**Background**
A large toy brand wants a robot guitarist on tracks, with headphones and lit eyes, sold as a pin-and-beam kit that a child of eight or older builds, drives by radio and takes apart again. We supply the kit. The brand reopens the price every year and wants to use the pieces again in later kits. Its handset and phone app are designed elsewhere.

**Goals**
- Drive at 0.2 to 0.4 m/s, climb a 10 degree ramp, and turn on the spot on a table or short carpet.
- Play sound and show moving eyes.
- Run for half an hour at a mean of 4 W.
- Head turns at least 150 degrees each way and stays where it is set; shoulders and wrists can be posed.
- No joint needs more than 50 N to push together or pull apart.
- Holds together when snatched up by the head or headphones at three times its weight.

**Constraints**
- 50,000 kits a year.
- Works price 24 euros, without handset and box.
- Within 180 x 180 mm on the table, wherever head and arms point, and 240 mm high; at most 650 g.
- Pieces must join the common system: 8 mm grid, 4.9 mm holes, 4.8 mm pins, 4.75 mm cross axles, beams 7.4 x 7.8 mm, 10.2 mm ball joints.
- The brand's approved supply is 7.4 V lithium, charged from USB-C. The battery can't be reached without a tool.
- Dry rooms, with dust and fluff.
- EN 71-1 and EN 62115.
- The maker has a toolroom, presses, moulding machines, printing and an assembly hall. It buys castings, turned parts, springs, rubber, extrusions, boards and motors.

## Design

## What the tracks must pull

I size the drive at the 650 g limit, 6.4 N. With an assumed rolling drag of 0.15 of the weight, the ramp takes 6.4 x sin 10° + 0.96 = 2.1 N.

Turning on carpet is worse. The tracks bear on 88 mm and stand 112 mm apart. With friction of 0.8, the scrub moment is 0.8 x 6.4 x 0.088 / 4 = 0.11 N m, or 1.0 N a track. Drag makes that 1.5 N. At a sprocket pitch radius of 19.6 mm, each track needs 0.029 N m.

## Where the drive, the battery and the turning head go

| Choice | Taken | Alternative | Why it loses |
|---|---|---|---|
| Electrics | One closed module between the tracks | A motor box at each track, battery apart | Three screwed cases, and leads that the child must plug in |
| Reduction | Four stages, 83:1 | Three stages, 30:1 | 0.85 m/s, and 0.0007 x 29.8 x 0.72 = 0.015 N m against 0.029 |
| Head | Turned by hand | Third motor | It is 15 mm thick and the gearbox has 9 mm left; it also costs a gear train and a bridge |
| Eye lead | Through the neck, with a stop | Slip ring | Endless turning isn't asked for, so the ring buys nothing |

The module is 55.8 mm wide, in a gap of 56.2 mm between the side walls. Two 25 mm motors with 3 mm tabs can't lie end to end inside its 52.4 mm. They lie one behind the other, 17 mm apart, and an idler gear on the right bridges that distance without changing the ratio.

## The drive

Each side has a 130-size motor of 12,500 rpm. After 83.4:1 the sprocket turns at 150 rpm. Ten links of 12.1 mm a turn give 0.30 m/s without load.

Rated torque, at an assumed gearing yield of 0.65, is 0.0007 x 83.4 x 0.65 = 0.038 N m, against 0.029 needed. At the bridge's limit of 0.6 A it is 0.117 N m. That twists the cross axle to about 14 MPa (117 N mm x 1.8 / 15 mm⁴), and to some 28 MPa at its inner corners; acetal yields in shear at about 37 MPa.

The last gear runs in the module's wall on a 7 mm journal and ends in a socket for the drive axle. That axle's collar is caught between module and rail, so it can't walk out. Plain bearings need no oil in dry rooms; their wear is to be tested.

## Tracks without a tensioner

Each track has 27 links, 38 mm wide, over a driven rear wheel, a front idler and a small top roller. A link snaps over its neighbour's 2.4 mm hinge pins. The holes are 2.6 mm, so under pull the 12 mm pitch grows to 12.1 mm. The wheels' ten notches are cut for 12.1 mm. The top roller leaves about 0.4 mm of slack. A tensioner would add pieces; without one, hinge wear stays in the track as slack.

## Side walls and neck

Each wall has three 15-hole rails, and two angle beams keep it square, so the axles carry no racking load. The neck's deck is pinned to one post at the rear. The shoulder pin ties it to a second post 32 mm further forward, and so also stops the neck from nodding.

The neck is two rings snapped together by four fingers, which catch by 0.6 mm. The fingers also press 0.1 mm into the lower ring's bore, and that friction holds the head. A dog meets a rib at 170 degrees each way, so the eye lead can't be wrung off. The 15.8 mm hub passes the lead's plug, 13.0 mm across its corners.

## Joints for small hands

Pins are 4.8 mm with slotted ends, lips of 5.4 mm and ribs of 4.98 mm that take up the play in a 4.9 mm hole. Cross holes pinch their axle by 0.03 mm at the rib tips only. I estimate 23 N to pull a pin, and 23 N for each cross hole, with 4 to 65 N at the ends of the moulding scatter.

An axle that is pushed through several cross holes at once should grip in one of them only. At the ends of the head's rods, three grips in ball, beam and sleeve would take 3 x 23 = 69 N. So the ball's cross hole is 0.1 mm wider than the axle, which slides in it. On the front rod a spacer with a round hole stands in the beam's place, and only the sleeve grips. On the three rear rods the beam grips too and keeps them from turning, which leaves 2 x 23 = 46 N. The axle at the head's lower rear runs through a spacer and grips in the beam only. In the brace behind the neck, two blocks at once would take 2 x 23 = 46 N, and more with tight holes, so they are pushed on their axle one by one before they go on the beam's pins.

A shoulder is a 4.98 mm band turning stiffly in a 4.9 mm hole. A wrist is the 10.2 mm ball in a 10.1 mm seat.

## Materials and moulds

The track links alone come to 54 x 50,000 = 2.7 million a year, so every plastic piece that we make is injection moulded.

| Pieces | Material | What the process asks |
|---|---|---|
| Beams, spacers, blocks, eyes with cross ends | ABS | Core pins from both halves, 0.55° draft; slides for holes across the pull |
| Pins, axles, bushes, four-pin blocks | Acetal | Springs and slides well; parted along the axis |
| Track links | Acetal | Two slides for the hinge holes |
| Track wheels, rollers, balls, sleeves, ear gears, hands | ABS | Thin webs and hollows |
| Panels, cowl, collar wings, head frames, guitar neck | ABS | Thin walls; partings that follow the curved faces |
| Angled connectors, arms | ABS | Loose cores for slanting holes and ball seats |
| Turntable | ABS below, acetal above | Unlike plastics rub; windows reach the hooks |
| Gears | Acetal | Wire-cut tooth inserts |
| Module shells, display case | ABS | Seams through the shafts' plane and the front openings |
| Display window, ear wheels | PC | Clear and tough |
| Two circuit boards | FR4 | Bought to our drawings: etched, and populated by machine |

One mould serves several colours: the headband is the upper rear head panel in purple, and the five-hole beam comes in three colours.

## Bought parts and leads

We buy the motors, 2 x 12 mm gear shafts, a 7.4 V 300 mAh pack with protection board, a 20 mm speaker, the switch, 2.2 mm screws, foam pads, plugs and the two ribbed hoses.

Motor leads rise through slots in the module's deck. The battery lead passes over a bulkhead that parts pack from board. The four-core eye lead leaves through a grommet and runs up the neck to the display's back.

## Who builds what, and service

The factory closes the power module and the display. The child builds the left wall, adds the module, panels and neck, puts on the right wall, and closes the tracks. Collar, guitar, arms, head and headphones follow. The eye lead is plugged in while the head's rear is open.

Switch and charging socket are in the module's front wall. Changing the battery means taking the module out of the model and undoing four screws.

## Check against the brief

| Target | Verdict |
|---|---|
| 180 x 180 x 240 mm | Met: the turning head sweeps about 160 mm; the arms reach at most 64 mm forward or sideways; height 214 mm |
| 650 g | 520 g estimated; to be weighed |
| 0.2 to 0.4 m/s | 0.30 m/s without load; loaded speed to be tested |
| Ramp, turning | Torque suffices on paper; to be tested |
| Half an hour at 4 W | 2.22 Wh / 4 W = 33 min; little margin for losses and ageing, to be tested; a tenth lost uses it up, and the module then needs a larger pack, which isn't drawn yet |
| Sound, moving eyes | Provided: speaker, two fields of 25 LEDs |
| Driven by radio | Open: the main board has no receiver specified yet; the brand must say what its handset and app need |
| Head 150 degrees, stays set | 170 degrees, met; friction to be tested |
| Posed shoulders and wrists | Range met, though the left arm has only 45 degrees, between track and guitar, and the hands tilt fully only once clear of the guitar; friction to be tested |
| 50 N joints | Missed: a tight single hole can reach 65 N; the end axles of the head's three rear rods grip in beam and sleeve at once, which takes 46 N with usual holes and up to 2 x 65 = 130 N with tight ones; the right wall's eleven pins and drive axle, the two axle fits of a block in each rear column, and the four axle fits each of the head's rear half and the headphones, must be pressed home one by one. Before release, those end axles must grip in one hole only, by a fit that still keeps the rods from turning and has to be worked out, and the scatter of the holes' grip must be narrowed until the tightest stays under 50 N and the loosest holds a snatch. That has to be tried in the moulds, and may cost several corrections. The model doesn't have these changes yet. The snaps of neck, wrists and track links are still to be worked out |
| Snatched up at three times its weight | Missed with loose fits: by the headphones it is 15 N over four chains, 3.8 N each, against about 4 N at the loosest axle fit. Held at one side, two chains bear 7.7 N each, and loose ones slip. By the head, two upright pins in the neck's deck may bear as much. The narrower scatter must lift the loosest fit above that, and then both are to be tested |
| System sizes | Met by holes of 4.9, pins of 4.8, axles of 4.75, beams of 7.4 x 7.8 and wrist balls of 10.2 mm; missed by holes off the 8 mm grid, which must move onto it: the eye of the guitar's neck by 1.4 mm, the pin holes of the track and ear wheels by 0.6 mm, and the ear and hose holes of the head frames |
| 7.4 V lithium, USB-C | Met: two-cell 7.4 V pack, USB-C socket and charger on the main board |
| Dust and fluff | To be tested: the gears are closed in, but the wheels' axles run in open holes |
| Battery behind a tool | Met: screwed module, blind pin holes |
| EN 71-1, EN 62115 | To be tested |
| 24 euros | Not costed, which must be done before release; shared moulds, the hand-turned head, plain bearings and the missing tensioner serve it |

There are no encoders, so the robot may drift off a straight line, and the child corrects it.

design.py (build123d, millimetres) builds the pieces and their assembly, and ends with product, the parts list, where each made piece names the folder of its shop programs. Its other words: bodies: what moves as one, the first standing still; joins: how the copies of a body hold; joints: a tree, each at 0 in the pose drawn; after: joints that move first; holds_by: the pair that keeps a setting, or hand, or load; stops: copies that meet at the end of a range; loops: pins that close a linkage; couples: gears, screws, belts and cables; rolls: how it runs on the floor; cables: drawn only; order: each copy with the way it comes from, and how far; show: about six seconds of the product at work; along: threaded on before the wire is fixed; yearly: how many are made in a year; spec: the ratings, loads, sizes and flows of such a product; drives: what moves each axis. Part 1 of 3:

FILE: design.py
"""Tracked brick-built robot musician: a pin-and-beam kit, built as its main model. The robot faces +y."""

import math
from collections import defaultdict
from functools import cache

from build123d import *


# The pin-and-beam system: 8 mm grid, 4.9 mm holes with counterbores, 4.75 mm cross axles and 4.8 mm slotted pins.
# Its push fits count on the +-0.01 to which such bricks are moulded; running fits and catches outlast 0.1.
U = 8
THICK, WIDE = 7.8, 7.4  # a beam along and across its holes
HOLE = 4.9
CBORE, CBORE_AT = 6.1, 3.1  # counterbore, and its floor from the beam's middle
CORE_DRAFT, LEAD_IN = 0.55, 5  # holes open so much from their middle; sockets so much at their mouth
HOLE_LAND = 3  # the straight middle of a hole in which a friction pin turns
RECESS = 0.5  # shallow panels on beams and blocks
WAIST_R, WAIST_W, WAIST_DEEP = 3.7, 5.2, 0.8  # pocket between two holes of a beam
AXLE, RIB, RIB_ROOT = 4.75, 1.8, 0.4
AXLE_TIP = 0.6  # lead-in at an axle's end
STOP_D, STOP_L = 5.9, 0.7  # head of an axle with stop
GRIP, GRIP_LAND = 0.03, 0.8  # a cross hole pinches its axle by so much, at the ribs' tips only, and a straight one over so short a land
CROSS_PLAY = 0.02  # everywhere else it is so much wider than its axle, so that a child can push the axle in and pull it out
CROSS_SLIDE = 0.1  # a cross hole that only guides its axle is so much wider all round, and never grips
PLAY = 0.1  # each piece stands so far inside its grid cell
PIN, PIN_BORE, PIN_WAIST, PIN_COLLAR, PIN_TIP, PIN_SHORT = 4.8, 3, 2.7, 5.9, 4.5, 0.15  # the bore narrows to its waist; each end is short of the grid
LIP, LIP_L, LIP_LAND, LIP_LEAD = 0.3, 0.5, 0.1, 35  # a lip's height, its crown's distance from the tip, its land, and its lead-in's angle
PIN_RIBS, PIN_RIB_R, PIN_RIB_AT, PIN_RIB_L = 4.98, 0.5, 2.2, 2.6  # friction ribs: the size over them, their round, place and length
SLOT_W, SLOT_L = 1.2, 6
BEAD_W, BEAD_ROOT, BEAD_TOE, BEAD_SLOT, BEAD_LAND = 1.8, 1.6, 8.5, 0.5, 0.6  # the tongue that carries a long pin's bead, which parts its two pieces
BUSH_WAIST, BUSH_RIM, BUSH_WINDOW = 6.5, 1.3, (3, 1.3)
ANGLE_LEGS = 5, 3  # holes in the legs of the angle beams that square the side walls
CROSS_POCKET, CROSS_BOSS_R = 1.7, 3.4  # the pockets of a cross hole beam, and the round wall in each
DRAFT = 1
SKIN = 1.4  # wall of panels
FLOOR_R, ROOT_R = 0.8, 0.5  # rounds between a shell's floor and its wall, and its ribs
GATE_POCKET, GATE_SINK = 3, 0.5  # sinks a gate that would lie on a seat

# Tracks
LINKS, PITCH = 27, 12
LINK_W, LINK_L = 38, 11
PLATE_Z, TREAD_Z, TREAD_DEEP, TREAD_RIB = 2.4, 4.4, 1, 0.9  # the plate's faces, above the hinge line
LINK_HOLES, LINK_BEVEL = 16, 1.2
BAR_D, BAR_W, CHEEK = 3.2, 10.4, 2.7  # the bar that the sprocket pulls, and the cheeks that carry it
HINGE_PIN, HINGE_HOLE, HINGE_W, HINGE_BARB = 2.4, 2.6, 13, 0.4
PULLED_PITCH = PITCH + (HINGE_HOLE - HINGE_PIN) / 2  # each pin lies against the side of its hole
FORK_IN, FORK_OUT, FORK_R, FORK_ROOT = 5.3, 7, 2.3, 1.5
LINK_NOTCH = 4.2  # the plate ends here over the hinges
WHEEL_NOTCHES, WHEEL_D, WHEEL_DRUM = 10, 41, 30
DRUM_W, DRUM_WALL, FLANGE_W, WEB = 15.8, 1.3, 3.6, 1.6
NOTCH_R, NOTCH_FLARE = 1.9, 35
WHEEL_RING = 24
PITCH_R = PULLED_PITCH / 2 / math.sin(math.pi / WHEEL_NOTCHES)
ROLLER_D, ROLLER_W, ROLLER_HUB = 18, FLANGE_W, 6.4  # the top roller leaves the pulled track 0.4 of slack
TRACK_X = 7  # this and the three wheel places are in grid units, from the neck's axis and the wheels' axis
REAR_WHEEL, FRONT_WHEEL, TOP_ROLLER = (-5, 0), (6, 0), (-1, 6)
TRACK_START = {-1: 45, 1: 60}  # the first hinge lies so many degrees up the rear wheel from its foot, left and right
LINK_FOLD, TRACK_CLOSES = (-10, 75), 15  # a free hinge folds so far outward and inward; the hinge that closes the loop
AXLE_Z = PITCH_R + TREAD_Z

# Torso
PANEL_W, PANEL_H = 7 * U - 2 * PLAY, 2 * U + WIDE
PANEL_END = PANEL_W / 2 - THICK / 2 - CBORE_AT + 0.1  # inner face of a panel's end block, where the pin's lip catches
PANEL_HOLES = 4 * U
PANEL_EDGE_R, PANEL_SHIELD, EDGE_WALL = 2.4, 22, 1.15
CURVED_RISE, CURVED_BULGE, CURVED_R = (U, 2 * U), 1.1, 4  # curved panel: upper hole from the lower one; its face's bow; the rounds about the holes
SCOOP, CURVED_HOLLOW, SHIELD_FLARE = 6.8, 2.85, 3
COWL_R, COWL_CREST = 16.7, (12, 11.7)  # the arc of its face, and that arc's top from its lower holes
COWL_SHOULDER, COWL_CORNER, COWL_ARCH = (22.2, 1.5), 8.8, (10.3, 9)  # its side wings in plan; the place and corner of the arch in its top edge
COWL_NOTCH = (3.3, 4.2), (8.8, 7.6), (11.5, 7.6), (12.3, 4.2)  # under each side wing
COWL_SCOOP, COWL_SCOOP_LEAN, COWL_BAND = 8, 3, 3
WING_EDGE, WING_KNEE_R = ((4.1, -10.6), (20.2, -8.9), (27.8, 0.7)), 5  # a collar wing's rear edge: root, knee and tip
WING_R, WING_CREST, WING_T = 25, (1, 3.5), 1.3  # the arc of its blade, and that arc's top
WING_STEPS, WING_STEP_IN = ((20.3, -1.4, 3.9), (19, -5, 3.4)), 6  # outer end, rear edge and height of each step on the blade; their inner end
WING_BLOCK = 11.8, -6.3  # outer and rear face of the block under it

# Neck
TURN_TEETH, TURN_D, TURN_ROOT, TURN_TOOTH_H = 56, 58, 54, 4
TURN_BASE_D, TURN_PILOT, TURN_PLATE = 52.6, 48.4, 1.5
TURN_BORE, FINGER_T, FINGER_BARB, FINGER_TIP = 19.6, 1, 0.7, 2
TURN_HUB_BORE, TURN_HUB_TOP = 15.8, 10.5  # the closed hub that carries the fingers
TURN_Z = 9.5  # grid height of the lower ring's underside
TURN_GAP, TURN_TOP = 1.8, 6.8  # upper ring's lower and upper face, above that
FINGER_PRESS = 0.1  # each finger is drawn so far into the lower ring's bore, and its friction keeps the head set
NECK_TURN = 170  # the head turns so far each way, until a dog inside the turntable meets a rib; this spares the eye lead
NECK_RIB_IN, NECK_RIB_ANGLE = 18, 4  # inner radius and width in degrees of that rib, on the lower ring
NECK_DOG, NECK_STOP_GAP = (20.4, 22.2), 0.3  # radii of the dog, under the upper ring; each stands so far clear of the other ring
LUG_IN, LUG_OUT = 2 * U - CBORE_AT, 2 * U + THICK / 2

# Head
RING_SIDE, RING_X = 4 * U, 6 * U
RING_R = RING_SIDE / 2 / math.tan(math.radians(22.5))  # to the middle of a side
HEAD_Z = AXLE_Z + 11 * U + RING_R
ARM_D, ARM_FLATS, ARM_L = 7.2, 6.8, 1.5 * U - PLAY  # arms of the angle connectors
BOW_RISE, BOW_HALF, BOW_W, BOW_SKIRT = 11.2, 41.3, 23.2, 2.8
BOW_R = (RING_X**2 + (BOW_RISE - WIDE / 2) ** 2) / (2 * (BOW_RISE - WIDE / 2))
VENTS, VENT_W, VENT_L = (20, 26, 32), 3.2, 13
BOW_WINDOW = 43, 3, 3.6  # place, length and width of the window beside each eye
BOW_BLEND = 1.5  # between a panel's end and its tongue
BALL_D, BALL_NOTCH = 10, 1.2
SEAM_W, SEAM_DEEP = 0.4, 0.25  # engraved lines
SLEEVE_D = 7.2
SPOOL_D, SPOOL_NECK, SPOOL_L, SPOOL_RIM, SPOOL_RECESS = 14.8, 10, 20.6, (2.2, 7), 2.6
EAR_NOTCHES, EAR_D, EAR_DRUM, EAR_NOTCH_R, EAR_X = 14, 55.8, 45.4, 2.8, 59
EAR_TEETH, EAR_GEAR_D, EAR_GEAR_ROOT, EAR_GEAR_FACE, EAR_BEVEL = 36, 38, 33.6, 30, 2
EAR_SLIT = 22, 1, 0.8  # length, width and depth of the slits through the gear's cross holes
HOSE_R, HOSE_D, HOSE_ROOT, HOSE_CUFF, HOSE_BORE, HOSE_PITCH, HOSE_SOCKET = RING_R - U, 7, 5.6, 4.94, 3.4, 3.3, 10
FRAME_D = 66  # head side frame
PHONE_LINKS = (2 * U, 22.5), (4 * U, 67.5), (2 * U, 90)  # length and slope of each, from the band down
PHONE_X = RING_X + sum(length * math.cos(math.radians(slope)) for length, slope in PHONE_LINKS)
BAND_Z = sum(length * math.sin(math.radians(slope)) for length, slope in PHONE_LINKS)

# Eye display, measured from the head's axis
FACE_W, FACE_H, FACE_R, FACE_DROP = 9 * U - 2 * PLAY, 50, 5, 4
FACE_BACK, FACE_DEEP, FACE_WALL = 33, 13, 1.5
EYE_BOARD, EYE_BOARD_AT, EYE_SCREWS = (-28, 28, -22.5, 22.5), 6, ((-23, 17), (23, -17))  # the board's left, right, lower and upper edge
EYE_RESTS, REST_D = [(x, -y) for x, y in EYE_SCREWS], 3
EYE_SPACING, EYE_PIXELS, EYE_PIXEL = 28, 5, 4.4
EYE_PLUG, CORE = (0, -18), 0.7  # the socket in the display's back; a core of the flat lead
XH_PITCH, XH_PIN, XH_HOLE, XH_LEG = 2.5, 0.64, 0.95, 3.4  # JST XH, four poles
XH_SOCKET, XH_OFFSET, XH_FLOOR = (12.4, 5.75, 7), -0.5, 2
XH_PLUG, XH_FLANGE, XH_KEY = (10.7, 4.1, 7.8), (12.3, 0.8), (1, 0.7)
XH_PINS = [(k - 1.5) * XH_PITCH for k in range(4)]

# Arms and guitar
SHOULDER, FRICTION_D = (3, 8), 4.98  # the shoulder pin's band is so much across, tighter than its hole
SHOULDER_UNITS = 2  # that pin runs through the chest's post into the neck's deck, and ties the two together
ARM_DROP = {-1: 8, 1: 25}  # each arm hangs so many degrees under level
FORK_H, JAW_TIP, JAW_GAP = 7.2, 2.4, 8.4  # the ball socket: half its height, its jaws' reach past the ball's middle, and the gap between them
JAW_SLOT = 4, 6, 14.5  # width and ends of the upright slot that lets the jaws spring
WRIST_BALL, WRIST_BORE, WRIST_SEAT, WRIST_MOUTH = 10.2, 2.4, 10.1, 9.8  # the system's 10.2 mm ball and its bore; the seat that squeezes it, and the mouth that it snaps through
WRIST_POSE = 3, 9, 56  # each hand is lifted, turned in and rolled out by these angles
HAND_L, HAND_W, HAND_WRIST_W = 15.6, 15.4, 14
HAND_WALL, HAND_SOCKET = 1.1, 7
HAND_BACK, HAND_SLOPE = 12, 18  # its back, from the wrist to the knuckles
KNUCKLE, KNUCKLE_PITCH, KNUCKLE_AT = (2.4, 2.6, 0.5), 3.5, 13.6  # a knuckle's width, length and height
FINGER_GROOVE, CREASE_SLIT = 0.6, 2.8
HAND_FORK = (5, 7.8), (6.4, 9), (3.4, 6.2), (3.7, 9.5)  # a forked crease in the back: its middle and three ends
HAND_OVAL, HAND_LINES = (1.9, 3.2, 5.6), (2.8, 0.8, 5)  # half axes and place of the oval on the back; the lines beside it
NECK_SHORT = 1.4  # the eye of the guitar's neck lies so far short of the guitar's grid
NECK_PINS = 5, 7  # this and the guitar's places count holes along the neck from its eye, and rows across it
GUITAR_ROWS = {-2: (4, 5), -1: (6, 5), 0: (5, 6), 1: (6, 5), 2: (5, 5)}  # first hole and number of holes of each beam of the body
GUITAR_CORNER, GUITAR_PICKUP = (6, -1), 8
GUITAR_PIVOT, GUITAR_STAY, STAY_L = ((2, 4), (9, -1)), ((2, 6), (6, 0)), 2  # each is a hole of the chest and one of the guitar

# Power module, measured from the middle of the robot and the wheels' axis
BOX_X, BOX_REAR, BOX_FRONT, BOX_R, BOX_WALL = 3.5 * U - PLAY, -52, 36, 3, 1.7
BOX_FLOOR, BOX_DECK, BOX_SEAM, BOX_TOP, FLOOR = -11.8, 11.8, 20, 27.8, 1.5
BOX_STEP, BOX_DRAFT = -45.3, 0.7  # the upper storey ends here, clear of the curved panel
BOX_PINS = -5, 3
BLOCK_IN, BLOCK_W, LIP_ROOM = 17.5, 8.4, (1.7, 5.8)  # each pin hole ends blind in a block, with room for the pin's lip
BASE_SCREWS = (-20, 29), (20, 29), (0, -45), (0, -19)
LID_SCREWS = (-21, -29), (21, -29), (-21, 14), (21, 14)
SCREW_D, SCREW_L, LONG_SCREW_L, SCREW_HEAD, PILOT, CLEAR, POST, WELL, WELL_D = 2.2, 6.5, 9.5, 4.2, 1.7, 2.4, 4.6, 4.8, 7.2
MODULE, BACKLASH, SHIFT = 0.5, 0.1, 0.3
PINION_Z, WHEEL_Z, OUTPUT_Z, IDLER_Z = 10, 28, 38, 34
GEAR_W, PINION_W, GEAR_HUB, HUB_D, GEAR_STEP = 2.2, 3.2, 3.1, 3.8, 2.9
SHAFT_D, SHAFT_L, SEAT_D, SADDLE_T, SEAT_T, SADDLE_W, END_PLAY = 2, 12, 2.04, 1.6, 2.8, 6, 0.2
GEAR_BORE, PINION_BORE = 2.12, 1.94  # gears run on standing steel pins; the pinion is pressed on the motor's knurl
FIRST_GEAR_X = 19.2  # inner face of the first wheel
OUTPUT_HUB, OUTPUT_JOURNAL = 8, 7
STAGE = MODULE * (PINION_Z + WHEEL_Z) / 2
OUTPUT_Y = REAR_WHEEL[0] * U
GEAR_Y = [OUTPUT_Y + MODULE * (PINION_Z + OUTPUT_Z) / 2 + k * STAGE for k in (2, 1, 0)]
GEAR_X = [FIRST_GEAR_X - k * GEAR_STEP for k in range(4)]
IDLER_Y = GEAR_Y[0] + MODULE * ((WHEEL_Z + IDLER_Z) / 2 - SHIFT)
MOTOR_Y = {-1: GEAR_Y[0] + STAGE, 1: GEAR_Y[0] + STAGE + MODULE * IDLER_Z}
MOTOR_X, MOTOR_PINION_W = 15.5, 4
RATIO = (WHEEL_Z / PINION_Z) ** 3 * OUTPUT_Z / PINION_Z
MOTOR_D, MOTOR_FLATS, MOTOR_L, MOTOR_CAP, MOTOR_TABS, MOTOR_TAB_AT = 20.1, 15.1, 25, 5, 3, 6.6  # size 130
MOTOR_SHAFT_L, MOTOR_KNURL, MOTOR_BOSS, MOTOR_BOSS_H = 9, 6, 6.1, 1.6
MOTOR_RPM, MOTOR_TORQUE, MOTOR_PEAK, GEAR_YIELD = 12500, 0.0007, 0.00215, 0.65  # peak: at the bridges' limit of 0.6 A
LEAD_SLOTS, LEAD_SLOT = {-1: (15.5, -1.5), 1: (-15.5, 17)}, (6, 4)
PACK, PACK_Y, PAD_T, CUSHION_T = (32, 20, 12.4), -33, 0.8, 2
PACK_PLAY, BULKHEAD_RETURN = 0.5, 4
BOARD_T = 1.6
MAIN_BOARD, MAIN_BOARD_Y, MAIN_BOARD_Z = (-17, 17, -28, 26.4), 7.5, 16.5  # its left, right, rear and front edge
MAIN_SCREWS = (12.6, -13.9), (2.9, 19.3)  # these, the edges and the places below are from the board's origin
MAIN_RESTS = (-15.5, -25.5), (15.5, -25.5), (-12, 23.9), (13.9, 23.9)
SWITCH_AT, CHARGE_AT, LAMP_AT, LAMP_WINDOW = (-4.7, 23.9), (11.5, 24.2), (3, 24.9), (1.6, 2.6)
USB_H, USB_MOUTH, USB_RECESS = 3.2, (9.4, 3.8), (12.8, 7, 0.4)  # USB-C socket; the recess takes a plug's body of 12.35 x 6.5
USB_LEGS, USB_SLOT = [(x, y) for x in (-4.32, 4.32) for y in (-3, 0.8)], (1.2, 0.6)
PLUGS = {"battery": (10.7, -22.3), "speaker": (13.7, -0.7), "left motor": (13.7, -7.2), "right motor": (-13.7, 22.7), "eyes": (-6.5, 0.2)}
PLUG_PITCH, PLUG_HOLE = 2, 0.75  # JST PH, four poles, for the battery
BATTERY_PINS = [(k - 1.5) * PLUG_PITCH for k in range(4)]
SLIDE_SWITCH_L, SLIDE_SWITCH_W, SLIDE_SWITCH_H, SLIDE_SWITCH_TURN, SLIDE_SWITCH_MID = 8.6, 4.4, 4.5, 90, 2.2
SLIDE_SWITCH_LEVER, SLIDE_SWITCH_LEVER_X, SLIDE_SWITCH_LEVER_Y, SLIDE_SWITCH_TRAVEL, SLIDE_SWITCH_WAYS = 4, 2, 1.5, 2, 2
SLIDE_SWITCH_PINS, SLIDE_SWITCH_PEGS, SLIDE_SWITCH_PIN = [[-2, 0], [0, 0], [2, 0]], [-4.1, 4.1], 0.6
SWITCH_PIN_HOLE, SWITCH_PEG_HOLE = 0.9, 1.5
SPEAKER_D, SPEAKER_H, SPEAKER_OPEN, SPEAKER_MAGNET, SPEAKER_Y, DOME_H = 20, 4, 16.8, 10, -9, 4
GRILLE_HOLE, LEAD_PORT, LEAD_PORT_AT = 2, (13, 5.6), (PLUGS["eyes"][0], 16.1)  # the eye lead's plug passes the port, and its grommet then shuts it, behind the chest panel
GROMMET_RIM, GROMMET_BARB, GROMMET_H, GROMMET_SLOT = 1, 0.6, 1.2, (4.2, 0.9)

CUT = Mode.SUBTRACT
UP = Align.CENTER, Align.CENTER, Align.MIN
DOWN = Align.CENTER, Align.CENTER, Align.MAX
EX, EY, EZ = Vector(1, 0, 0), Vector(0, 1, 0), Vector(0, 0, 1)
ROD_CROSS = Vector(0, 1, 1).normalized()  # the head's rods lie with their ribs this way
ALONG_X, ALONG_Y = Rot(0, 90, 0), Rot(-90, 0, 0)


# ---------------------------------------------------------------- features that many pieces share


def polar(radius, degrees):
    return radius * math.cos(math.radians(degrees)), radius * math.sin(math.radians(degrees))


@cache
def pin_core(mouth, land):
    """Half of a pin hole, from its middle along +z, with or without a counterbore."""
    r, end, lean = HOLE / 2, U / 2 + PLAY, math.tan(math.radians(CORE_DRAFT))
    with BuildPart() as core:
        with BuildSketch(Plane.XZ):
            Polygon((0, 0), (r, 0), *([(r, land / 2)] if land else []), *([(r + lean * (CBORE_AT - land / 2), CBORE_AT), (CBORE / 2, CBORE_AT), (CBORE / 2 + 2 * lean, end)] if mouth else [(r, end)]), (0, end), align=None)
        revolve(axis=Axis.Z)
    return core.part


def pin_holes(*places, mouths=(True, True), land=0):
    """Pin holes along each place's z; mouths: whether the upper and the lower end is counterbored."""
    with Locations(*places):
        add(pin_core(mouths[0], land), mode=CUT)
        add(pin_core(mouths[1], land), rotation=(180, 0, 0), mode=CUT)


def side_holes(x, *points):
    """Pin holes at these y and z through a wall on each side, counterbored outside only."""
    pin_holes(*[Location((side * x, y, z), (0, side * 90, 0)) for side in (1, -1) for y, z in points], mouths=(True, False))


@cache
def cross(tips=0.0, flanks=0.0):
    """An axle's section, or a hole's that is so much wider over the ribs' tips and across their flanks."""
    with BuildSketch() as section:
        Rectangle(AXLE + 1, RIB + flanks)
        Rectangle(RIB + flanks, AXLE + 1)
        fillet(section.vertices().sort_by_distance((0, 0))[:4], RIB_ROOT - flanks / 2)
        Circle((AXLE + tips) / 2, mode=Mode.INTERSECT)  # the ribs' round tips run in a pin hole
    return section.sketch


def cross_holes(*places, slide=False):
    """Through holes along each place's z, tightest in the middle; an axle slides in them or is gripped."""
    core = cross_flare(U / 2, CORE_DRAFT, CROSS_SLIDE, CROSS_SLIDE) if slide else cross_flare(U / 2, CORE_DRAFT, -GRIP)
    for place in places:
        for flip in (0, 180):
            add(place * Rot(flip, 0, 0) * core, mode=CUT)


@cache
def cross_flare(length, angle, tips, flanks=CROSS_PLAY):
    """A cross that opens from a hole's size at z = 0."""
    with BuildPart() as core:
        extrude(cross(tips, flanks), length)
        draft(core.faces().filter_by(Axis.Z, reverse=True), Plane.XY, -angle)
    return core.part


@cache
def socket_core(length, lands):
    """A straight cross along z in which an axle slides, but for a ramped land at each of these heights."""
    tight, rise = (AXLE - GRIP) / 2, GRIP + CROSS_PLAY
    crest, foot = GRIP_LAND / 2, GRIP_LAND / 2 + rise / math.tan(math.radians(LEAD_IN))
    with BuildPart() as core:
        extrude(cross(CROSS_PLAY, CROSS_PLAY), length / 2, both=True)
        with BuildSketch(Plane.XZ):
            with Locations(*[(0, z) for z in lands]):
                Polygon((tight, -crest), (tight + rise, -foot), (tight + rise, foot), (tight, crest), align=None)
        revolve(axis=Axis.Z, mode=CUT)
    return core.part


def cross_socket(place, length=U, mouths=(1, -1), lands=(0,)):
    """A straight cross hole about place, with a lead-in at these ends and a land for each axle."""
    add(place * socket_core(length, lands), mode=CUT)
    for side in mouths:
        add(place * Rot(90 - side * 90, 0, 0) * Pos(0, 0, length / 2 - 1) * cross_flare(1, LEAD_IN, CROSS_PLAY), mode=CUT)


def cross_bar(start, end):
    """A length of cross axle along x, with a lead-in at both ends."""
    r = AXLE / 2
    with BuildPart() as bar:
        extrude(Plane.YZ.offset(start) * cross(), end - start)
        with BuildSketch():
            Polygon((start, 0), (end, 0), (end, r - AXLE_TIP), (end - 2 * AXLE_TIP, r + AXLE_TIP), (start + 2 * AXLE_TIP, r + AXLE_TIP), (start, r - AXLE_TIP), align=None)
        revolve(axis=Axis.X, mode=Mode.INTERSECT)
    return bar.part


def lip(back, land, tip, crown):
    """Section of a lip: a back of 45 degrees, over which a pull frees the pin, a land, and a lead-in to the tip."""
    deep = LIP + 2 * PLAY
    with BuildSketch() as section:
        Polygon((back - deep, crown - deep), (tip, crown - deep), (tip, crown - (tip - back - land) * math.tan(math.radians(LIP_LEAD))), (back + land, crown), (back, crown), align=None)
    return section.sketch


@cache
def friction_rib():
    """A spindle along x, of which only a crest stands out of the pin."""
    half, r = PIN_RIB_L / 2, PIN_RIB_R
    with BuildPart() as rib:
        with BuildSketch():
            Polygon((-half, 0), (half, 0), (half, r - 0.15), (half - r, r), (r - half, r), (-half, r - 0.15), align=None)
        revolve(axis=Axis.X)
    return rib.part


def pin_end(units, plain=False):
    """One side of a pin along +x, from the middle of its collar: a tube whose slotted end has a lip. Unless it is plain it has ribs, and a long one has beads on two tongues for its first piece."""
    tip, collar = units * U - PIN_SHORT, U / 2 - CBORE_AT - PLAY
    with BuildPart() as end:
        with BuildSketch():
            Polygon((0, PIN_WAIST / 2), (tip, PIN_BORE / 2), (tip, PIN_TIP / 2), (tip - 0.3, PIN / 2), (collar, PIN / 2), (collar, PIN_COLLAR / 2), (0, PIN_COLLAR / 2), align=None)
        revolve(axis=Axis.X)
        for offset in (LIP, -LIP):  # each leaf's lip is the pin's own circle set off, so it fades toward the slot
            revolve(Pos(0, offset, 0) * lip(tip - LIP_L, LIP_LAND, tip, PIN / 2), Axis((0, offset, 0), EX))
        if not plain:
            with Locations(*[Rot(turn, 0, 0) * Pos(k * U + PIN_RIB_AT, PIN_RIBS / 2 - PIN_RIB_R, 0) for k in range(units) for turn in (45, 135, 225, 315)]):
                add(friction_rib())
        with BuildSketch():
            with Locations((tip, 0)):
                SlotOverall(2 * SLOT_L, SLOT_W)
        extrude(amount=PIN, both=True, mode=CUT)
        if units > 1 and not plain:
            for turn in (90, 270):
                revolve(Rot(turn - 30, 0, 0) * lip(tip - U - LIP_L, BEAD_LAND, BEAD_TOE, PIN / 2 + LIP), Axis.X, 60)
            with BuildSketch():
                add(patch(BEAD_ROOT, BEAD_TOE + BEAD_SLOT, -BEAD_W / 2 - BEAD_SLOT, BEAD_W / 2 + BEAD_SLOT))
                add(patch(0, BEAD_TOE, -BEAD_W / 2, BEAD_W / 2), mode=CUT)
            extrude(amount=PIN, both=True, mode=CUT)
    return end.part


def recesses(sketch, depth, face=THICK / 2):
    """The same pocket in the upper and the lower face."""
    for side in (1, -1):
        extrude(Pos(0, 0, side * (face - depth)) * sketch, depth + 1, dir=(0, 0, side), mode=CUT)


def prism(sketch, start, end, taper=DRAFT, mode=Mode.ADD):
    """A sketch drawn from one height to another, narrowing on the way."""
    extrude(Pos(0, 0, start) * sketch, abs(end - start), dir=(0, 0, 1 if end > start else -1), taper=taper, mode=mode)


def hollow(sketch, start, floor):
    """The inside of a shell, rounded at its floor."""
    with BuildPart() as room:
        prism(sketch, start, floor, BOX_DRAFT)
        fillet(room.faces().sort_by(Axis.Z)[-1 if floor > start else 0].edges(), FLOOR_R)
    add(room.part, mode=CUT)


def pillars(points, d, start, end, taper=DRAFT, mode=Mode.ADD):
    """Round posts or cored holes, d across at start."""
    small = d / 2 - abs(end - start) * math.tan(math.radians(taper))
    with Locations(*[Location((x, y, start), (0 if end > start else 180, 0, 0)) for x, y in points]):
        if taper:
            Cone(d / 2, small, abs(end - start), align=UP, mode=mode)
        else:
            Cylinder(d / 2, abs(end - start), align=UP, mode=mode)


def patch(x0, x1, y0, y1, corner=0):
    with BuildSketch() as sketch:
        with Locations(((x0 + x1) / 2, (y0 + y1) / 2)):
            RectangleRounded(abs(x1 - x0), abs(y1 - y0), corner) if corner else Rectangle(abs(x1 - x0), abs(y1 - y0))
    return sketch.sketch


def centred(length, width, corner=0):
    return patch(-length / 2, length / 2, -width / 2, width / 2, corner)


# ---------------------------------------------------------------- pins, axles and bushes


def pin(units):
    with BuildPart() as part:
        add(pin_end(units - 1))
        add(pin_end(1), rotation=(0, 0, 180))
        with Locations((0, PIN_COLLAR / 2, 0)):
            Box(GATE_POCKET, 2 * GATE_SINK, U, mode=CUT)
    return part.part


def make_pin():
    return pin(2)


def make_long_pin():
    return pin(3)


def axle(units, stop=False):
    end = units * U / 2 - PLAY
    with BuildPart() as part:
        add(cross_bar(-end, end))
        if stop:
            with Locations(Pos(end - STOP_L / 2, 0, 0) * ALONG_X):
                Cylinder(STOP_D / 2, STOP_L)
    return part.part


def make_axle_3():
    return axle(3)


def make_axle_4():
    return axle(4)


def make_axle_5():
    return axle(5)


def make_drive_axle():
    """Its short end goes into the output gear; its collar is caught between the module and the floor of the rail's counterbore."""
    with BuildPart() as part:
        add(cross_bar(PLAY - U, 4.5 * U - PLAY))
        with Locations(Pos(PLAY, 0, 0) * ALONG_X):
            Cylinder(STOP_D / 2, STOP_L, align=UP)
    return part.part


def make_stop_axle_4():
    return axle(4, stop=True)


def make_stop_axle_5():
    return axle(5, stop=True)


def make_shoulder_pin():
    """A long friction pin with a cross end along -x: its two leaves press a band into the straight middle of the last pin hole, and turn stiffly there."""
    with BuildPart() as part:
        add(pin_end(SHOULDER_UNITS, plain=True))
        add(cross_bar(PLAY - U, 2 * AXLE_TIP))
        with Locations(ALONG_X):
            Cylinder(PIN_BORE / 2, 2 * AXLE_TIP, align=UP)
        with BuildPart():
            with BuildSketch():
                middle = SHOULDER_UNITS * U - U / 2
                near, far = middle - HOLE_LAND / 2 + 2 * PLAY, middle + HOLE_LAND / 2
                Polygon((near - 0.5, PIN_TIP / 2), (far + 1, PIN_TIP / 2), (far, FRICTION_D / 2), (near, FRICTION_D / 2), align=None)
            revolve(axis=Axis.X)
            Box(2 * SHOULDER_UNITS * U, SLOT_W, U, mode=CUT)
    return part.part


def bush(length):
    """A waist between two rims, on a cross hole along x."""
    h, r = length / 2 - PLAY, WIDE / 2
    rim = min(BUSH_RIM, h / 2)
    with BuildSketch() as half:
        Polygon((-h, 0), (h, 0), (h, r), (h - rim, r), (h - rim - 0.2, BUSH_WAIST / 2), (rim + 0.2 - h, BUSH_WAIST / 2), (rim - h, r), (-h, r), align=None)
    revolve(half.sketch, Axis.X)
    cross_socket(ALONG_X, length)


def make_bush():
    length, width = BUSH_WINDOW
    with BuildPart() as part:
        bush(U)
        for end in (WIDE / 2, -WIDE / 2):  # a window in each side of the waist
            prism(patch(-length / 2, length / 2, -width / 2, width / 2), end, 0, DRAFT, CUT)
    return part.part


def make_half_bush():
    with BuildPart() as part:
        bush(U / 2)
    return part.part


def make_sleeve():
    """Joins two axles end to end, and carries a spool."""
    with BuildPart() as part:
        with Locations(ALONG_X):
            Cylinder(SLEEVE_D / 2, 3 * U - 2 * PLAY)
        chamfer(part.edges().filter_by(GeomType.CIRCLE), 0.3)
        cross_socket(Rot(45, 0, 0) * ALONG_X, length=3 * U, lands=(-U, U))
        with Locations((SPOOL_L / 2 + 1, SLEEVE_D / 2, 0)):
            Box(GATE_POCKET, 2 * GATE_SINK, U, mode=CUT)
    return part.part


def make_ball():
    with BuildPart() as part:
        Sphere(BALL_D / 2)
        Box(2 * BALL_D, 2 * BALL_D, THICK, mode=Mode.INTERSECT)
        cross_holes(Location(), slide=True)
        recesses(patch(-BALL_D, BALL_D, -RIB / 2 - PLAY, RIB / 2 + PLAY), BALL_NOTCH)
    return part.part


# ---------------------------------------------------------------- beams and connectors


@cache
def waist():
    """The pocket between two holes, in the upper face."""
    with BuildPart() as pocket:
        with BuildSketch() as outline:
            Rectangle(U / 2, WAIST_W)
            with GridLocations(U, 0, 2, 1):
                Circle(WAIST_R, mode=CUT)
        prism(outline.sketch, -THICK / 2, WAIST_DEEP - THICK / 2, 2)
    return Rot(180, 0, 0) * pocket.part


def waists(count):
    with GridLocations(U, 0, count, 1):
        for flip in (0, 180):
            add(waist(), rotation=(flip, 0, 0), mode=CUT)


def bar_blank(holes):
    with BuildSketch() as outline:
        SlotOverall((holes - 1) * U + WIDE, WIDE) if holes > 1 else Circle(WIDE / 2)
    extrude(outline.sketch, THICK / 2, both=True, taper=DRAFT)


def beam(holes, land=0):
    """land: the straight middle of its end holes."""
    with BuildPart() as part:
        bar_blank(holes)
        for k, place in enumerate(GridLocations(U, 0, holes, 1)):
            pin_holes(place, land=land if k in (0, holes - 1) else 0)
        if holes > 1:
            waists(holes - 1)
    return part.part


def make_spacer():
    return beam(1)


def make_beam_2():
    return beam(2)


def make_beam_3():
    return beam(3)


def make_beam_5():
    return beam(5)


def make_key_beam():
    """Five units long, with a cross hole at each end."""
    with BuildPart() as part:
        bar_blank(5)
        pin_holes(*GridLocations(U, 0, 3, 1))
        cross_holes(*GridLocations(4 * U, 0, 2, 1))
        waists(4)
    return part.part


def make_short_key_beam():
    """A cross hole at the origin, and a pin hole one unit along x."""
    with BuildPart() as part:
        with BuildSketch():
            with Locations((U / 2, 0)):
                SlotCenterToCenter(U, WIDE)
        extrude(amount=THICK / 2, both=True, taper=DRAFT)
        cross_holes(Location())
        pin_holes(Pos(U, 0, 0))
        with Locations((U / 2, 0, 0)):
            waists(1)
    return part.part


def make_beam_6():
    """A shoulder turns in its end hole."""
    return beam(6, HOLE_LAND)


def make_beam_7():
    return beam(7)


def make_beam_15():
    return beam(15)


def make_angle_beam():
    """Its long leg runs along x and its short leg along y, from the corner's hole."""
    legs = [(holes, Location(polar((holes - 1) * U / 2, turn), turn)) for holes, turn in zip(ANGLE_LEGS, (0, 90))]
    with BuildPart() as part:
        for holes, middle in legs:
            with BuildSketch():
                with Locations(middle):
                    SlotOverall((holes - 1) * U + WIDE, WIDE)
            extrude(amount=THICK / 2, both=True, taper=DRAFT)
        pin_holes(*[Pos(k * U, 0, 0) for k in range(ANGLE_LEGS[0])], *[Pos(0, k * U, 0) for k in range(1, ANGLE_LEGS[1])])
        for holes, middle in legs:
            with Locations(middle):
                waists(holes - 1)
    return part.part


def make_cross_hole_beam():
    """Three holes along z, and two along y between them; a shoulder turns stiffly in its end hole."""
    with BuildPart() as part:
        bar_blank(5)
        for x in (-U, U):
            recesses(patch(x - WIDE / 2, x + WIDE / 2, 0.5 - WAIST_W / 2, WAIST_W / 2 - 0.5, 0.5), CROSS_POCKET)
            with Locations(Pos(x, 0, 0) * ALONG_Y):
                Cylinder(CROSS_BOSS_R, WAIST_W)
        pin_holes(*GridLocations(4 * U, 0, 2, 1), land=HOLE_LAND)
        pin_holes(Location(), *[Pos(x, 0, 0) * ALONG_Y for x in (-U, U)])
    return part.part


def make_cross_block():
    """A pin hole along y at the origin, and a cross hole along z one unit on."""
    with BuildPart() as part:
        with BuildSketch():
            with Locations((0, 0)):
                SlotOverall(2 * U + WIDE, WIDE)
        extrude(amount=THICK / 2, both=True, taper=DRAFT)
        with BuildSketch(Plane.XZ):
            with Locations((U, 0)):
                SlotOverall(2 * U + THICK, THICK)
        extrude(amount=U, both=True, mode=Mode.INTERSECT)
        pin_holes(ALONG_Y)
        cross_holes(Pos(U, 0, 0))
    return part.part


def make_long_cross_block():
    """Two cross holes along z, and a pin hole along y between them."""
    with BuildPart() as part:
        bar_blank(3)
        pin_holes(ALONG_Y)
        cross_holes(*GridLocations(2 * U, 0, 2, 1))
        recesses(patch(-WIDE / 2, WIDE / 2, -WAIST_W / 2, WAIST_W / 2, 1), RECESS)
    return part.part


def make_four_pin_block():
    """Two pin holes along z, with a pin on each side of both, and a cross hole along y between them."""
    with BuildPart() as part:
        bar_blank(3)
        with Locations(*[Pos(x, 0, 0) * ALONG_Y for x in (-U, U)]):
            Cylinder(PIN_COLLAR / 2, U)
        with Locations(*[Location((x, side * U / 2, 0), (0, 0, side * 90)) for x in (-U, U) for side in (1, -1)]):
            add(pin_end(1))
        pin_holes(*GridLocations(2 * U, 0, 2, 1))
        cross_socket(ALONG_Y)
        recesses(patch(-WIDE / 2, WIDE / 2, -WAIST_W / 2, WAIST_W / 2, 1), RECESS)
    return part.part


def connector_arms(*arms):
    """A hub about z, with round, flattened arms of these angles and lengths."""
    bar_blank(1)
    with BuildSketch(Plane.YZ) as section:
        Circle(ARM_D / 2)
        Rectangle(U, ARM_FLATS, mode=Mode.INTERSECT)
    for turn, length in arms:
        extrude(Rot(0, 0, turn) * section.sketch, length)


def angle_connector(angle):
    """A pin hole in the hub, and a cross hole in each of its two arms."""
    with BuildPart() as part:
        connector_arms((0, ARM_L), (angle, ARM_L))
        for turn in (0, angle):
            cross_socket(Rot(0, 0, turn) * Pos(U, 0, 0) * ALONG_X, mouths=(1,))
        pin_holes(Location())
    return part.part


def make_connector_135():
    return angle_connector(135)


def make_connector_157():
    return angle_connector(157.5)


def eye(*turns):
    with BuildPart() as part:
        connector_arms(*[(turn, THICK / 2) for turn in turns])
        for turn in turns:
            add(cross_bar(HOLE / 2 + 0.1, 1.5 * U - 2 * PLAY), rotation=(0, 0, turn))
        pin_holes(Location())
    return part.part


def make_hose_socket():
    return eye(0)


def make_ear_eye():
    return eye(0, 90)


# ---------------------------------------------------------------- tracks


def make_track_link():
    """x across the track, y along it, z outward; the hinge axes lie at z = 0."""
    ring, hinge = CBORE / 2 + 0.5, PITCH / 2
    with BuildPart() as part:
        with BuildSketch(Plane.XZ):
            Polygon((-LINK_W / 2, PLATE_Z), (LINK_W / 2, PLATE_Z), (LINK_W / 2, TREAD_Z - LINK_BEVEL), (LINK_W / 2 - LINK_BEVEL, TREAD_Z),
                    (LINK_BEVEL - LINK_W / 2, TREAD_Z), (-LINK_W / 2, TREAD_Z - LINK_BEVEL), align=None)
        extrude(amount=LINK_L / 2, both=True)
        with BuildSketch(Plane.XY.offset(TREAD_Z)):  # tread pockets between the ribs
            wing, lane = LINK_W / 2 - LINK_BEVEL - TREAD_RIB, LINK_L / 2 - TREAD_RIB
            for x in (1, -1):
                for y in (1, -1):
                    add(patch(x * (LINK_HOLES / 2 + 1), x * wing, y * TREAD_RIB / 2, y * lane))
            add(patch(-LINK_HOLES / 2 + 2.5, LINK_HOLES / 2 - 2.5, TREAD_RIB - LINK_NOTCH, LINK_NOTCH - TREAD_RIB))
            with GridLocations(LINK_HOLES, 0, 2, 1):
                Circle(ring + 0.3, mode=CUT)
        extrude(amount=-TREAD_DEEP, mode=CUT)
        for y in (1, -1):
            prism(patch(-FORK_OUT - 0.3, FORK_OUT + 0.3, y * LINK_NOTCH, y * U), 0, U, 0, CUT)
        with BuildSketch(Plane.YZ.offset(BAR_W / 2 - CHEEK), Plane.YZ.offset(-BAR_W / 2)):  # cheeks of the bar
            Polygon((-1, PLATE_Z), (2, -FORK_R), (LINK_NOTCH, -FORK_R), (hinge, -BAR_D / 2), (hinge, BAR_D / 2), (LINK_NOTCH, PLATE_Z), align=None)
        extrude(amount=CHEEK)
        with Locations(Pos(0, hinge, 0) * ALONG_X):
            Cylinder(BAR_D / 2, BAR_W)
            Cylinder(HINGE_PIN / 2, HINGE_W)
        with BuildSketch(Plane.YZ.offset(FORK_IN), Plane.YZ.offset(-FORK_OUT)):  # fork that snaps over the next link's pins
            Polygon((-hinge, -FORK_R), (-LINK_NOTCH, -FORK_R), (-FORK_ROOT, PLATE_Z), (-LINK_NOTCH, PLATE_Z), (-hinge, FORK_R), align=None)
            with Locations((-hinge, 0)):
                Circle(FORK_R)
                Circle(HINGE_HOLE / 2, mode=CUT)
        extrude(amount=FORK_OUT - FORK_IN)
        with BuildSketch(Plane.XZ.offset(hinge)):  # groove with a ramp from each side, which spreads the fork over the pins
            mouth, throat = HINGE_W / 2, HINGE_W / 2 - HINGE_BARB
            Polygon((0, 0), (throat, 0), (throat, HINGE_HOLE / 2), (mouth, FORK_R), (mouth, U / 2), (0, U / 2), align=None)
            mirror(about=Plane.XZ)
            mirror(about=Plane.YZ)
        extrude(amount=(HINGE_PIN + PLAY) / 2, both=True, mode=CUT)
        holes = [(x * LINK_HOLES / 2, 0) for x in (1, -1)]
        pillars(holes, HOLE, -FORK_R, TREAD_Z, 0, CUT)
        pillars(holes, CBORE, TREAD_Z - 0.8, TREAD_Z, 0, CUT)
    return part.part


def sprocket(notches, outside, drum, notch_at, notch_r, ring=0):
    """A drum on a web and hub, with a notched flange round its middle."""
    lean, flare = math.tan(math.radians(DRAFT)), math.tan(math.radians(NOTCH_FLARE))
    with BuildPart() as part:
        with BuildSketch():
            Circle(outside / 2)
            with PolarLocations(notch_at, notches):
                Circle(notch_r, mode=CUT)
                x, y = polar(notch_r, 90 + NOTCH_FLARE)
                Polygon((x, -y), (x + 4, -y - 4 * flare), (x + 4, y + 4 * flare), (x, y), align=None, mode=CUT)
            Circle(drum / 2 - 0.5, mode=CUT)
        extrude(amount=FLANGE_W / 2, both=True)
        with BuildSketch(Plane.XZ) as half:
            Polygon((0, 0), (drum / 2, 0), (drum / 2 - lean * DRUM_W / 2, DRUM_W / 2), (drum / 2 - DRUM_WALL, DRUM_W / 2), (drum / 2 - DRUM_WALL - lean * DRUM_W / 2, WEB / 2),
                    (WIDE / 2 + 0.1, WEB / 2), (WIDE / 2, THICK / 2), (0, THICK / 2), align=None)
            fillet([corner for corner in half.vertices() if abs(corner.Y - WEB / 2) < PLAY], FLOOR_R)
            if ring:
                Polygon((ring / 2 - 1.2, 0), (ring / 2, 0), (ring / 2 - 0.1, 2.4), (ring / 2 - 1.1, 2.4), align=None)
            mirror(about=Plane.XZ)
        revolve(axis=Axis.Z)
        cross_holes(Location())
        with PolarLocations(U - 0.6, 4 if ring else 2, start_angle=45):
            Cylinder(HOLE / 2 + 1.2, WEB + 2.4)
            Cylinder(HOLE / 2, U, mode=CUT)
    return part.part


def make_track_wheel():
    """A bar that lies in a notch has its middle on the pitch circle."""
    return sprocket(WHEEL_NOTCHES, WHEEL_D, WHEEL_DRUM, PITCH_R + NOTCH_R - BAR_D / 2, NOTCH_R, WHEEL_RING)


def make_top_roller():
    with BuildPart() as part:
        with BuildSketch(Plane.XZ):
            r = ROLLER_D / 2
            Polygon((0, 0), (r, 0), (r - 0.05, ROLLER_W / 2), (r - DRUM_WALL, ROLLER_W / 2), (r - DRUM_WALL - 0.1, WEB / 2), (WIDE / 2 + 0.1, WEB / 2), (WIDE / 2, ROLLER_HUB / 2), (0, ROLLER_HUB / 2), align=None)
            mirror(about=Plane.XZ)
        revolve(axis=Axis.Z)
        cross_holes(Location())
    return part.part


# ---------------------------------------------------------------- torso panels


def make_flat_panel():
    """Its face looks to +z; the hollow behind it is open."""
    bosses = [(x * PANEL_HOLES / 2, y * U) for x in (1, -1) for y in (1, -1)]
    with BuildPart() as part:
        extrude(patch(-PANEL_W / 2, PANEL_W / 2, -PANEL_H / 2, PANEL_H / 2), THICK / 2, both=True, taper=DRAFT)
        with BuildSketch(Plane.YZ.offset(PANEL_SHIELD / 2), Plane.YZ.offset(-PANEL_W / 2 - 1)):  # the long edges are round, but for the shield in the middle
            Rectangle(PANEL_H + 2, THICK + 2)
            RectangleRounded(PANEL_H + 0.1, THICK + 0.1, PANEL_EDGE_R, mode=CUT)
        rounds = extrude(amount=(PANEL_W - PANEL_SHIELD) / 2 + 1, mode=Mode.PRIVATE)
        add(rounds - Box(2 * PANEL_END + 2 * SKIN, 2 * PANEL_H, U, align=DOWN, mode=Mode.PRIVATE), mode=CUT)
        prism(patch(-PANEL_END, PANEL_END, EDGE_WALL - PANEL_H / 2, PANEL_H / 2 - EDGE_WALL, 0.2), -THICK / 2, THICK / 2 - 1.1, 0.6, CUT)
        pillars(bosses, WIDE, THICK / 2 - 1, -THICK / 2, 0.6)
        pin_holes(*[Pos(x, y, 0) for x, y in bosses])
        side_holes(3 * U, (-U, 0), (0, 0), (U, 0))
        with Locations(*[Pos(x, PANEL_H / 2, 0) * ALONG_Y for x in (-U, 0, U)]):
            Cylinder(HOLE / 2, 3, mode=CUT)
    return part.part


def curved_outline(radius):
    """Section of the curved panel: a bowed face between the rounds about its lower and upper holes."""
    rise, back = CURVED_RISE[1], CURVED_RISE[0]
    low, high = Vector(polar(radius, 92)), Vector(rise, -back) + polar(radius, 42)
    middle = (low + high) / 2 + Vector(back, rise).normalized() * CURVED_BULGE
    with BuildSketch(Plane.YZ) as section:
        with BuildLine():
            ThreePointArc(low, middle, high)
            Polyline(high, (rise, -back), (0, 0), low)
        make_face()
        with Locations(Location((rise / 2, -back / 2), -math.degrees(math.atan2(back, rise)))):
            SlotCenterToCenter(math.hypot(rise, back), 2 * radius)
    return section.sketch


def make_curved_panel():
    """Its face looks to +z and leans back toward +y; the origin lies on its lower end holes."""
    rise, back = CURVED_RISE[1], CURVED_RISE[0]
    holes = [(x * PANEL_HOLES / 2, rise) for x in (1, -1)]
    with BuildPart() as part:
        extrude(curved_outline(CURVED_R), PANEL_W / 2, both=True)
        with BuildSketch() as shield:  # the lower edge is square in its middle
            Polygon((-PANEL_SHIELD / 2, PLAY - CURVED_R), (PANEL_SHIELD / 2, PLAY - CURVED_R), (PANEL_SHIELD / 2 + SHIELD_FLARE, 0), (-PANEL_SHIELD / 2 - SHIELD_FLARE, 0), align=None)
        prism(shield.sketch, 0, CURVED_R - PLAY / 2)
        with BuildPart(mode=CUT):  # hollow, and open behind the face
            with BuildSketch(Plane.YZ):
                Polygon((-U, -0.1), (0, -0.1), (rise, -back - 0.1), (rise + U, -back - 0.1), (rise + U, -2 * U), (-U, -2 * U), align=None)
            extrude(amount=PANEL_W, both=True)
            extrude(curved_outline(CURVED_HOLLOW), PANEL_W, both=True)
            with BuildSketch() as plan:
                add(patch(-PANEL_END - 0.1, PANEL_END + 0.1, -2 * U, 4 * U))
                add(patch(SKIN - PANEL_W / 2, PANEL_W / 2 - SKIN, rise / 2 - U / 2, rise / 2 + U / 2))
            prism(plan.sketch, -2 * U, U, 0.55, Mode.INTERSECT)
        with BuildPart() as bosses:
            pillars(holes, WIDE - 0.2, THICK / 2 - back, -THICK / 2 - back, 0.6)
            with BuildPart() as pads:
                pillars(holes, SCOOP + 2, CURVED_HOLLOW + 0.05 - back, U, 0)
                extrude(curved_outline(CURVED_R - 0.3), PANEL_END, both=True, mode=Mode.INTERSECT)
        pin_holes(*[Pos(x, y, -back) for x, y in holes])
        pillars(holes, SCOOP, THICK / 2 - back, U, -DRAFT, CUT)
        side_holes(3 * U, (0, 0), (rise, -back))
    return part.part


def cowl_side(inset):
    """All that lies so far under the cowl's face, seen along x."""
    (y, z), r = COWL_CREST, COWL_R - inset
    with BuildSketch(Plane.YZ) as section:
        with BuildLine():
            arc = CenterArc((y, z - COWL_R), r, 90, 90)
            Polyline(arc @ 1, (3 * U, z - COWL_R), (3 * U, z - inset), arc @ 0)
        make_face()
    return section.sketch

def make_cowl():
    """Pinned down through two round feet at the origin's level, each under an upright scoop; its side wings reach forward to two end holes."""
    (x1, y1), (arch, arch_r), front, ledge = COWL_SHOULDER, COWL_ARCH, 2 * U + WIDE / 2, COWL_NOTCH[0][1]
    holes, band, inner = [(x * PANEL_HOLES / 2, 0) for x in (1, -1)], ledge - COWL_BAND, (PANEL_HOLES - COWL_SCOOP) / 2 - SKIN
    with BuildPart() as part:
        with BuildSketch() as plan:
            Polygon((-x1, y1), (x1, y1), (PANEL_W / 2, COWL_CORNER), (PANEL_W / 2, front), (-PANEL_W / 2, front), (-PANEL_W / 2, COWL_CORNER), align=None)
        prism(plan.sketch, 1.5 * U, ledge)
        with BuildSketch() as foot:
            SlotCenterToCenter(PANEL_HOLES, WIDE)
        prism(foot.sketch, band, 1.5 * U, 0)
        prism(foot.sketch, band, -THICK / 2)
        extrude(cowl_side(0), PANEL_W, both=True, mode=Mode.INTERSECT)
        pillars(holes, WIDE, band, THICK / 2, 0)
        pillars(holes, WIDE, band, -THICK / 2)
        with BuildPart(mode=CUT):  # hollow under the face
            prism(patch(-PANEL_END, PANEL_END, COWL_SCOOP / 2 + SKIN, front + 1), ledge - 1, 2 * U)
            prism(patch(-inner, inner, SKIN - WIDE / 2, WIDE / 2 - SKIN), -THICK / 2, 2 * U)
            extrude(cowl_side(SKIN), PANEL_W, both=True, mode=Mode.INTERSECT)
        prism(patch(-PANEL_END, PANEL_END, arch, front + 2 * arch_r, arch_r), ledge - 1, 2 * U, DRAFT, CUT)
        with BuildSketch(Plane.YZ) as notch:
            Polygon(*COWL_NOTCH, align=None)
        for side in (1, -1):
            extrude(Pos(side * (PANEL_END - PLAY), 0, 0) * notch.sketch, U, dir=side * EX, mode=CUT)
        pin_holes(*[Pos(x, y, 0) for x, y in holes])
        pillars(holes, COWL_SCOOP, THICK / 2, 2 * U, -COWL_SCOOP_LEAN, CUT)
        side_holes(3 * U, (2 * U, U))
    return part.part


def wing_top(y):
    """Height of a wing's blade."""
    return WING_CREST[1] - WING_R + math.sqrt(WING_R**2 - (y - WING_CREST[0]) ** 2)


def wing_blade(thickness):
    """Section of the blade, seen along x: it curves down to the rear."""
    with BuildSketch(Plane.YZ) as section:
        with Locations((WING_CREST[0], WING_CREST[1] - WING_R)):
            Circle(WING_R)
            Circle(WING_R - thickness, mode=CUT)
    return section.sketch


def collar_wing():
    """The right one: a curved blade with two steps on top, over a block with a cross hole along x and a round boss with a pin hole along y."""
    (root, _), knee, (span, tip) = WING_EDGE
    (outer, rear), front, shoulder = WING_BLOCK, THICK / 2, WING_STEPS[0][0]
    with BuildPart() as part:
        with BuildSketch(Plane.XY.offset(-U)) as plan:
            Polygon(*WING_EDGE, (shoulder, tip), (shoulder, front), (root, front), align=None)
            fillet(plan.vertices().sort_by_distance(knee)[0], WING_KNEE_R)
        extrude(amount=2 * U)
        extrude(wing_blade(WING_T), span + 1, dir=EX, mode=Mode.INTERSECT)
        with BuildPart():
            prism(patch(root + PLAY, outer, rear, front - PLAY), U / 2, -WIDE / 2, 0.6)
            prism(patch(outer - 1, 2 * U - HOLE / 2, 2 * PLAY - CBORE_AT, front - 2 * PLAY), U / 2, -WIDE / 2 + 0.6, 0.6)
            with BuildPart():  # the boss is round below, and straight up to the blade
                prism(patch(1.5 * U, 2.5 * U, -CBORE_AT, front - PLAY), U / 2, -U, 0.6)
                with BuildSketch(Plane.XZ):
                    with Locations((2 * U, U)):
                        SlotCenterToCenter(2 * U, WIDE, rotation=90)
                extrude(amount=U, both=True, mode=Mode.INTERSECT)
            extrude(wing_blade(2 * U), span + 1, dir=EX, mode=Mode.INTERSECT)
        for end, edge, height in WING_STEPS:
            with BuildPart():
                prism(patch(WING_STEP_IN, end, edge, front), 0, height, 0)
                extrude(Pos(0, 0, U / 2 - WING_T / 2) * wing_blade(U / 2), span + 1, dir=EX, mode=Mode.INTERSECT)
        prism(patch(root + SKIN, outer - SKIN, rear + SKIN, -WIDE / 2 + 0.4, 0.5), -WIDE / 2, wing_top(rear) - WING_T, DRAFT, CUT)
        prism(patch(2 * U - 2.1, 2 * U + 2.1, -U / 2, -CBORE_AT), 0, HOLE / 2 + PLAY / 2, 0, CUT)  # room for the pin's lip
        pin_holes(Pos(2 * U, 0, 0) * ALONG_Y, mouths=(True, False))
        cross_socket(Pos(U, 0, 0) * ALONG_X, mouths=(-1,))
    return part.part


def make_right_wing():
    return collar_wing()


def make_left_wing():
    with BuildPart() as part:
        add(collar_wing())
        mirror(about=Plane.YZ, mode=Mode.REPLACE)
    return part.part


# ---------------------------------------------------------------- neck


def toothed(teeth, outside, root, tip_share, root_share):
    step = 360 / teeth
    with BuildSketch() as outline:
        Polygon(*[polar(d / 2, (k + share / 2) * step) for k in range(teeth) for d, share in ((root, -root_share), (outside, -tip_share), (outside, tip_share), (root, root_share))], align=None)
    return outline.sketch


def sector(inner, outer, middle, angle):
    """A piece of a ring about z, with straight edges."""
    with BuildSketch() as outline:
        Polygon(*[polar(r, middle + side * angle / 2) for r, side in ((inner, -1), (outer, -1), (outer, 1), (inner, 1))], align=None)
    return outline.sketch


def make_turntable_base():
    """The lower ring, on z = 0, with a lug under each side; the upper ring turns on its pilot, inside which a rib at the rear stops it."""
    low, end = -U, 2 * U + THICK / 2
    with BuildPart() as part:
        Cylinder(TURN_BASE_D / 2, TURN_PLATE, align=UP)
        pillars([(0, 0)], TURN_PILOT, TURN_PLATE, TURN_TOP - TURN_PLATE - PLAY / 2)
        pillars([(0, 0)], TURN_PILOT - 2 * SKIN - 0.2, TURN_PLATE, TURN_TOP, -DRAFT, CUT)
        prism(sector(NECK_RIB_IN, (TURN_PILOT - SKIN) / 2, 270, NECK_RIB_ANGLE), TURN_PLATE, TURN_TOP - TURN_PLATE - NECK_STOP_GAP)
        Cylinder(TURN_BORE / 2, U, mode=CUT)
        for x in (1, -1):
            prism(patch(x * LUG_IN, x * LUG_OUT, -end, end), 0, low, 0.6)
            for y in (1, -1):
                prism(patch(x * (LUG_IN - 1.1), x * (LUG_OUT + 0.15), y * (1.5 * U - 1.5), y * end), 0, low, 0.6)
                prism(patch(x * (2 * U - 3), x * (2 * U + 3), y * (LUG_IN - 1.4), y * LUG_IN), low, -1, 0.6, CUT)
                pin_holes(Location((x * 2 * U, y * 2 * U, -U / 2), (-y * 90, 0, 0)), mouths=(True, False))
        side_holes(2 * U, *[(y, -U / 2) for y in (-U, 0, U)])
    return part.part


def make_turntable_top():
    """The toothed ring, in the lower ring's coordinates; four fingers on a closed hub snap through that ring's bore, and rub in it. Its dog hangs at the front."""
    under, collar, hook = TURN_TOP - TURN_PLATE, TURN_BORE / 2 - PLAY, -PLAY
    with BuildPart() as part:
        prism(toothed(TURN_TEETH, TURN_D, TURN_ROOT, 0.25, 0.65), TURN_GAP, TURN_GAP + TURN_TOOTH_H)
        pillars([(0, 0)], TURN_ROOT - 0.6, TURN_GAP, TURN_TOP)
        pillars([(0, 0)], TURN_PILOT + 4 * PLAY, TURN_GAP, under, DRAFT, CUT)
        prism(sector(*NECK_DOG, 90, 360 - 2 * NECK_TURN - NECK_RIB_ANGLE), under, TURN_PLATE + NECK_STOP_GAP)
        with BuildSketch(*[Plane.XZ.rotated((0, 0, turn - 20)) for turn in (0, 90, 180, 270)]):
            Polygon((collar - FINGER_T, under), (collar - FINGER_T + 0.1, hook - FINGER_TIP), (collar - 0.1, hook - FINGER_TIP), (collar + FINGER_BARB, hook - 0.4), (collar + FINGER_BARB, hook), (TURN_BORE / 2 + FINGER_PRESS, hook), (collar - 0.1, under), align=None)
        revolve(axis=Axis.Z, revolution_arc=40)
        with BuildSketch(*[Plane.XZ.rotated((0, 0, turn - 22)) for turn in (0, 90, 180, 270)]):  # windows over the hooks
            Polygon((collar - FINGER_T, under), (collar + 1.4, under), (collar + 1.5, TURN_TOP), (collar - FINGER_T, TURN_TOP), align=None)
        revolve(axis=Axis.Z, revolution_arc=44, mode=CUT)
        pillars([(0, 0)], 2 * (collar - 0.1), under, TURN_HUB_TOP)
        pillars([(0, 0)], TURN_HUB_BORE, under, TURN_HUB_TOP, -DRAFT, CUT)
        for x in (1, -1):
            with BuildPart():
                prism(patch(x * LUG_IN, x * LUG_OUT, -U - WIDE / 2 - 0.2, U + WIDE / 2 + 0.2), TURN_TOP, 2 * U, 0.6)
                with BuildSketch(Plane.YZ):
                    with Locations((0, 1.5 * U - U / 2)):
                        RectangleRounded(3 * U, U + WIDE, WIDE / 2)
                extrude(amount=3 * U, both=True, mode=Mode.INTERSECT)
            prism(patch(x * (LUG_IN + SKIN), x * (2 * U + 1.8), -U - 2, U + 2), under, U, DRAFT, CUT)
        side_holes(2 * U, *[(y, 1.5 * U) for y in (-U, 0, U)])
    return part.part


# ---------------------------------------------------------------- head


def bow(below, half=RING_X):
    """Three points of the bowed panel's arc, so far under its face."""
    radius, centre = BOW_R - below, BOW_RISE - BOW_R
    return [(x, centre + math.sqrt(radius**2 - x**2)) for x in (-half, 0, half)]


def bow_band(upper, lower, half):
    with BuildSketch(Plane.XZ) as band:
        with BuildLine():
            top, bottom = bow(upper, half), bow(lower, half)
            ThreePointArc(*top)
            ThreePointArc(*bottom)
            Line(top[0], bottom[0])
            Line(top[2], bottom[2])
        make_face()
    return band.sketch
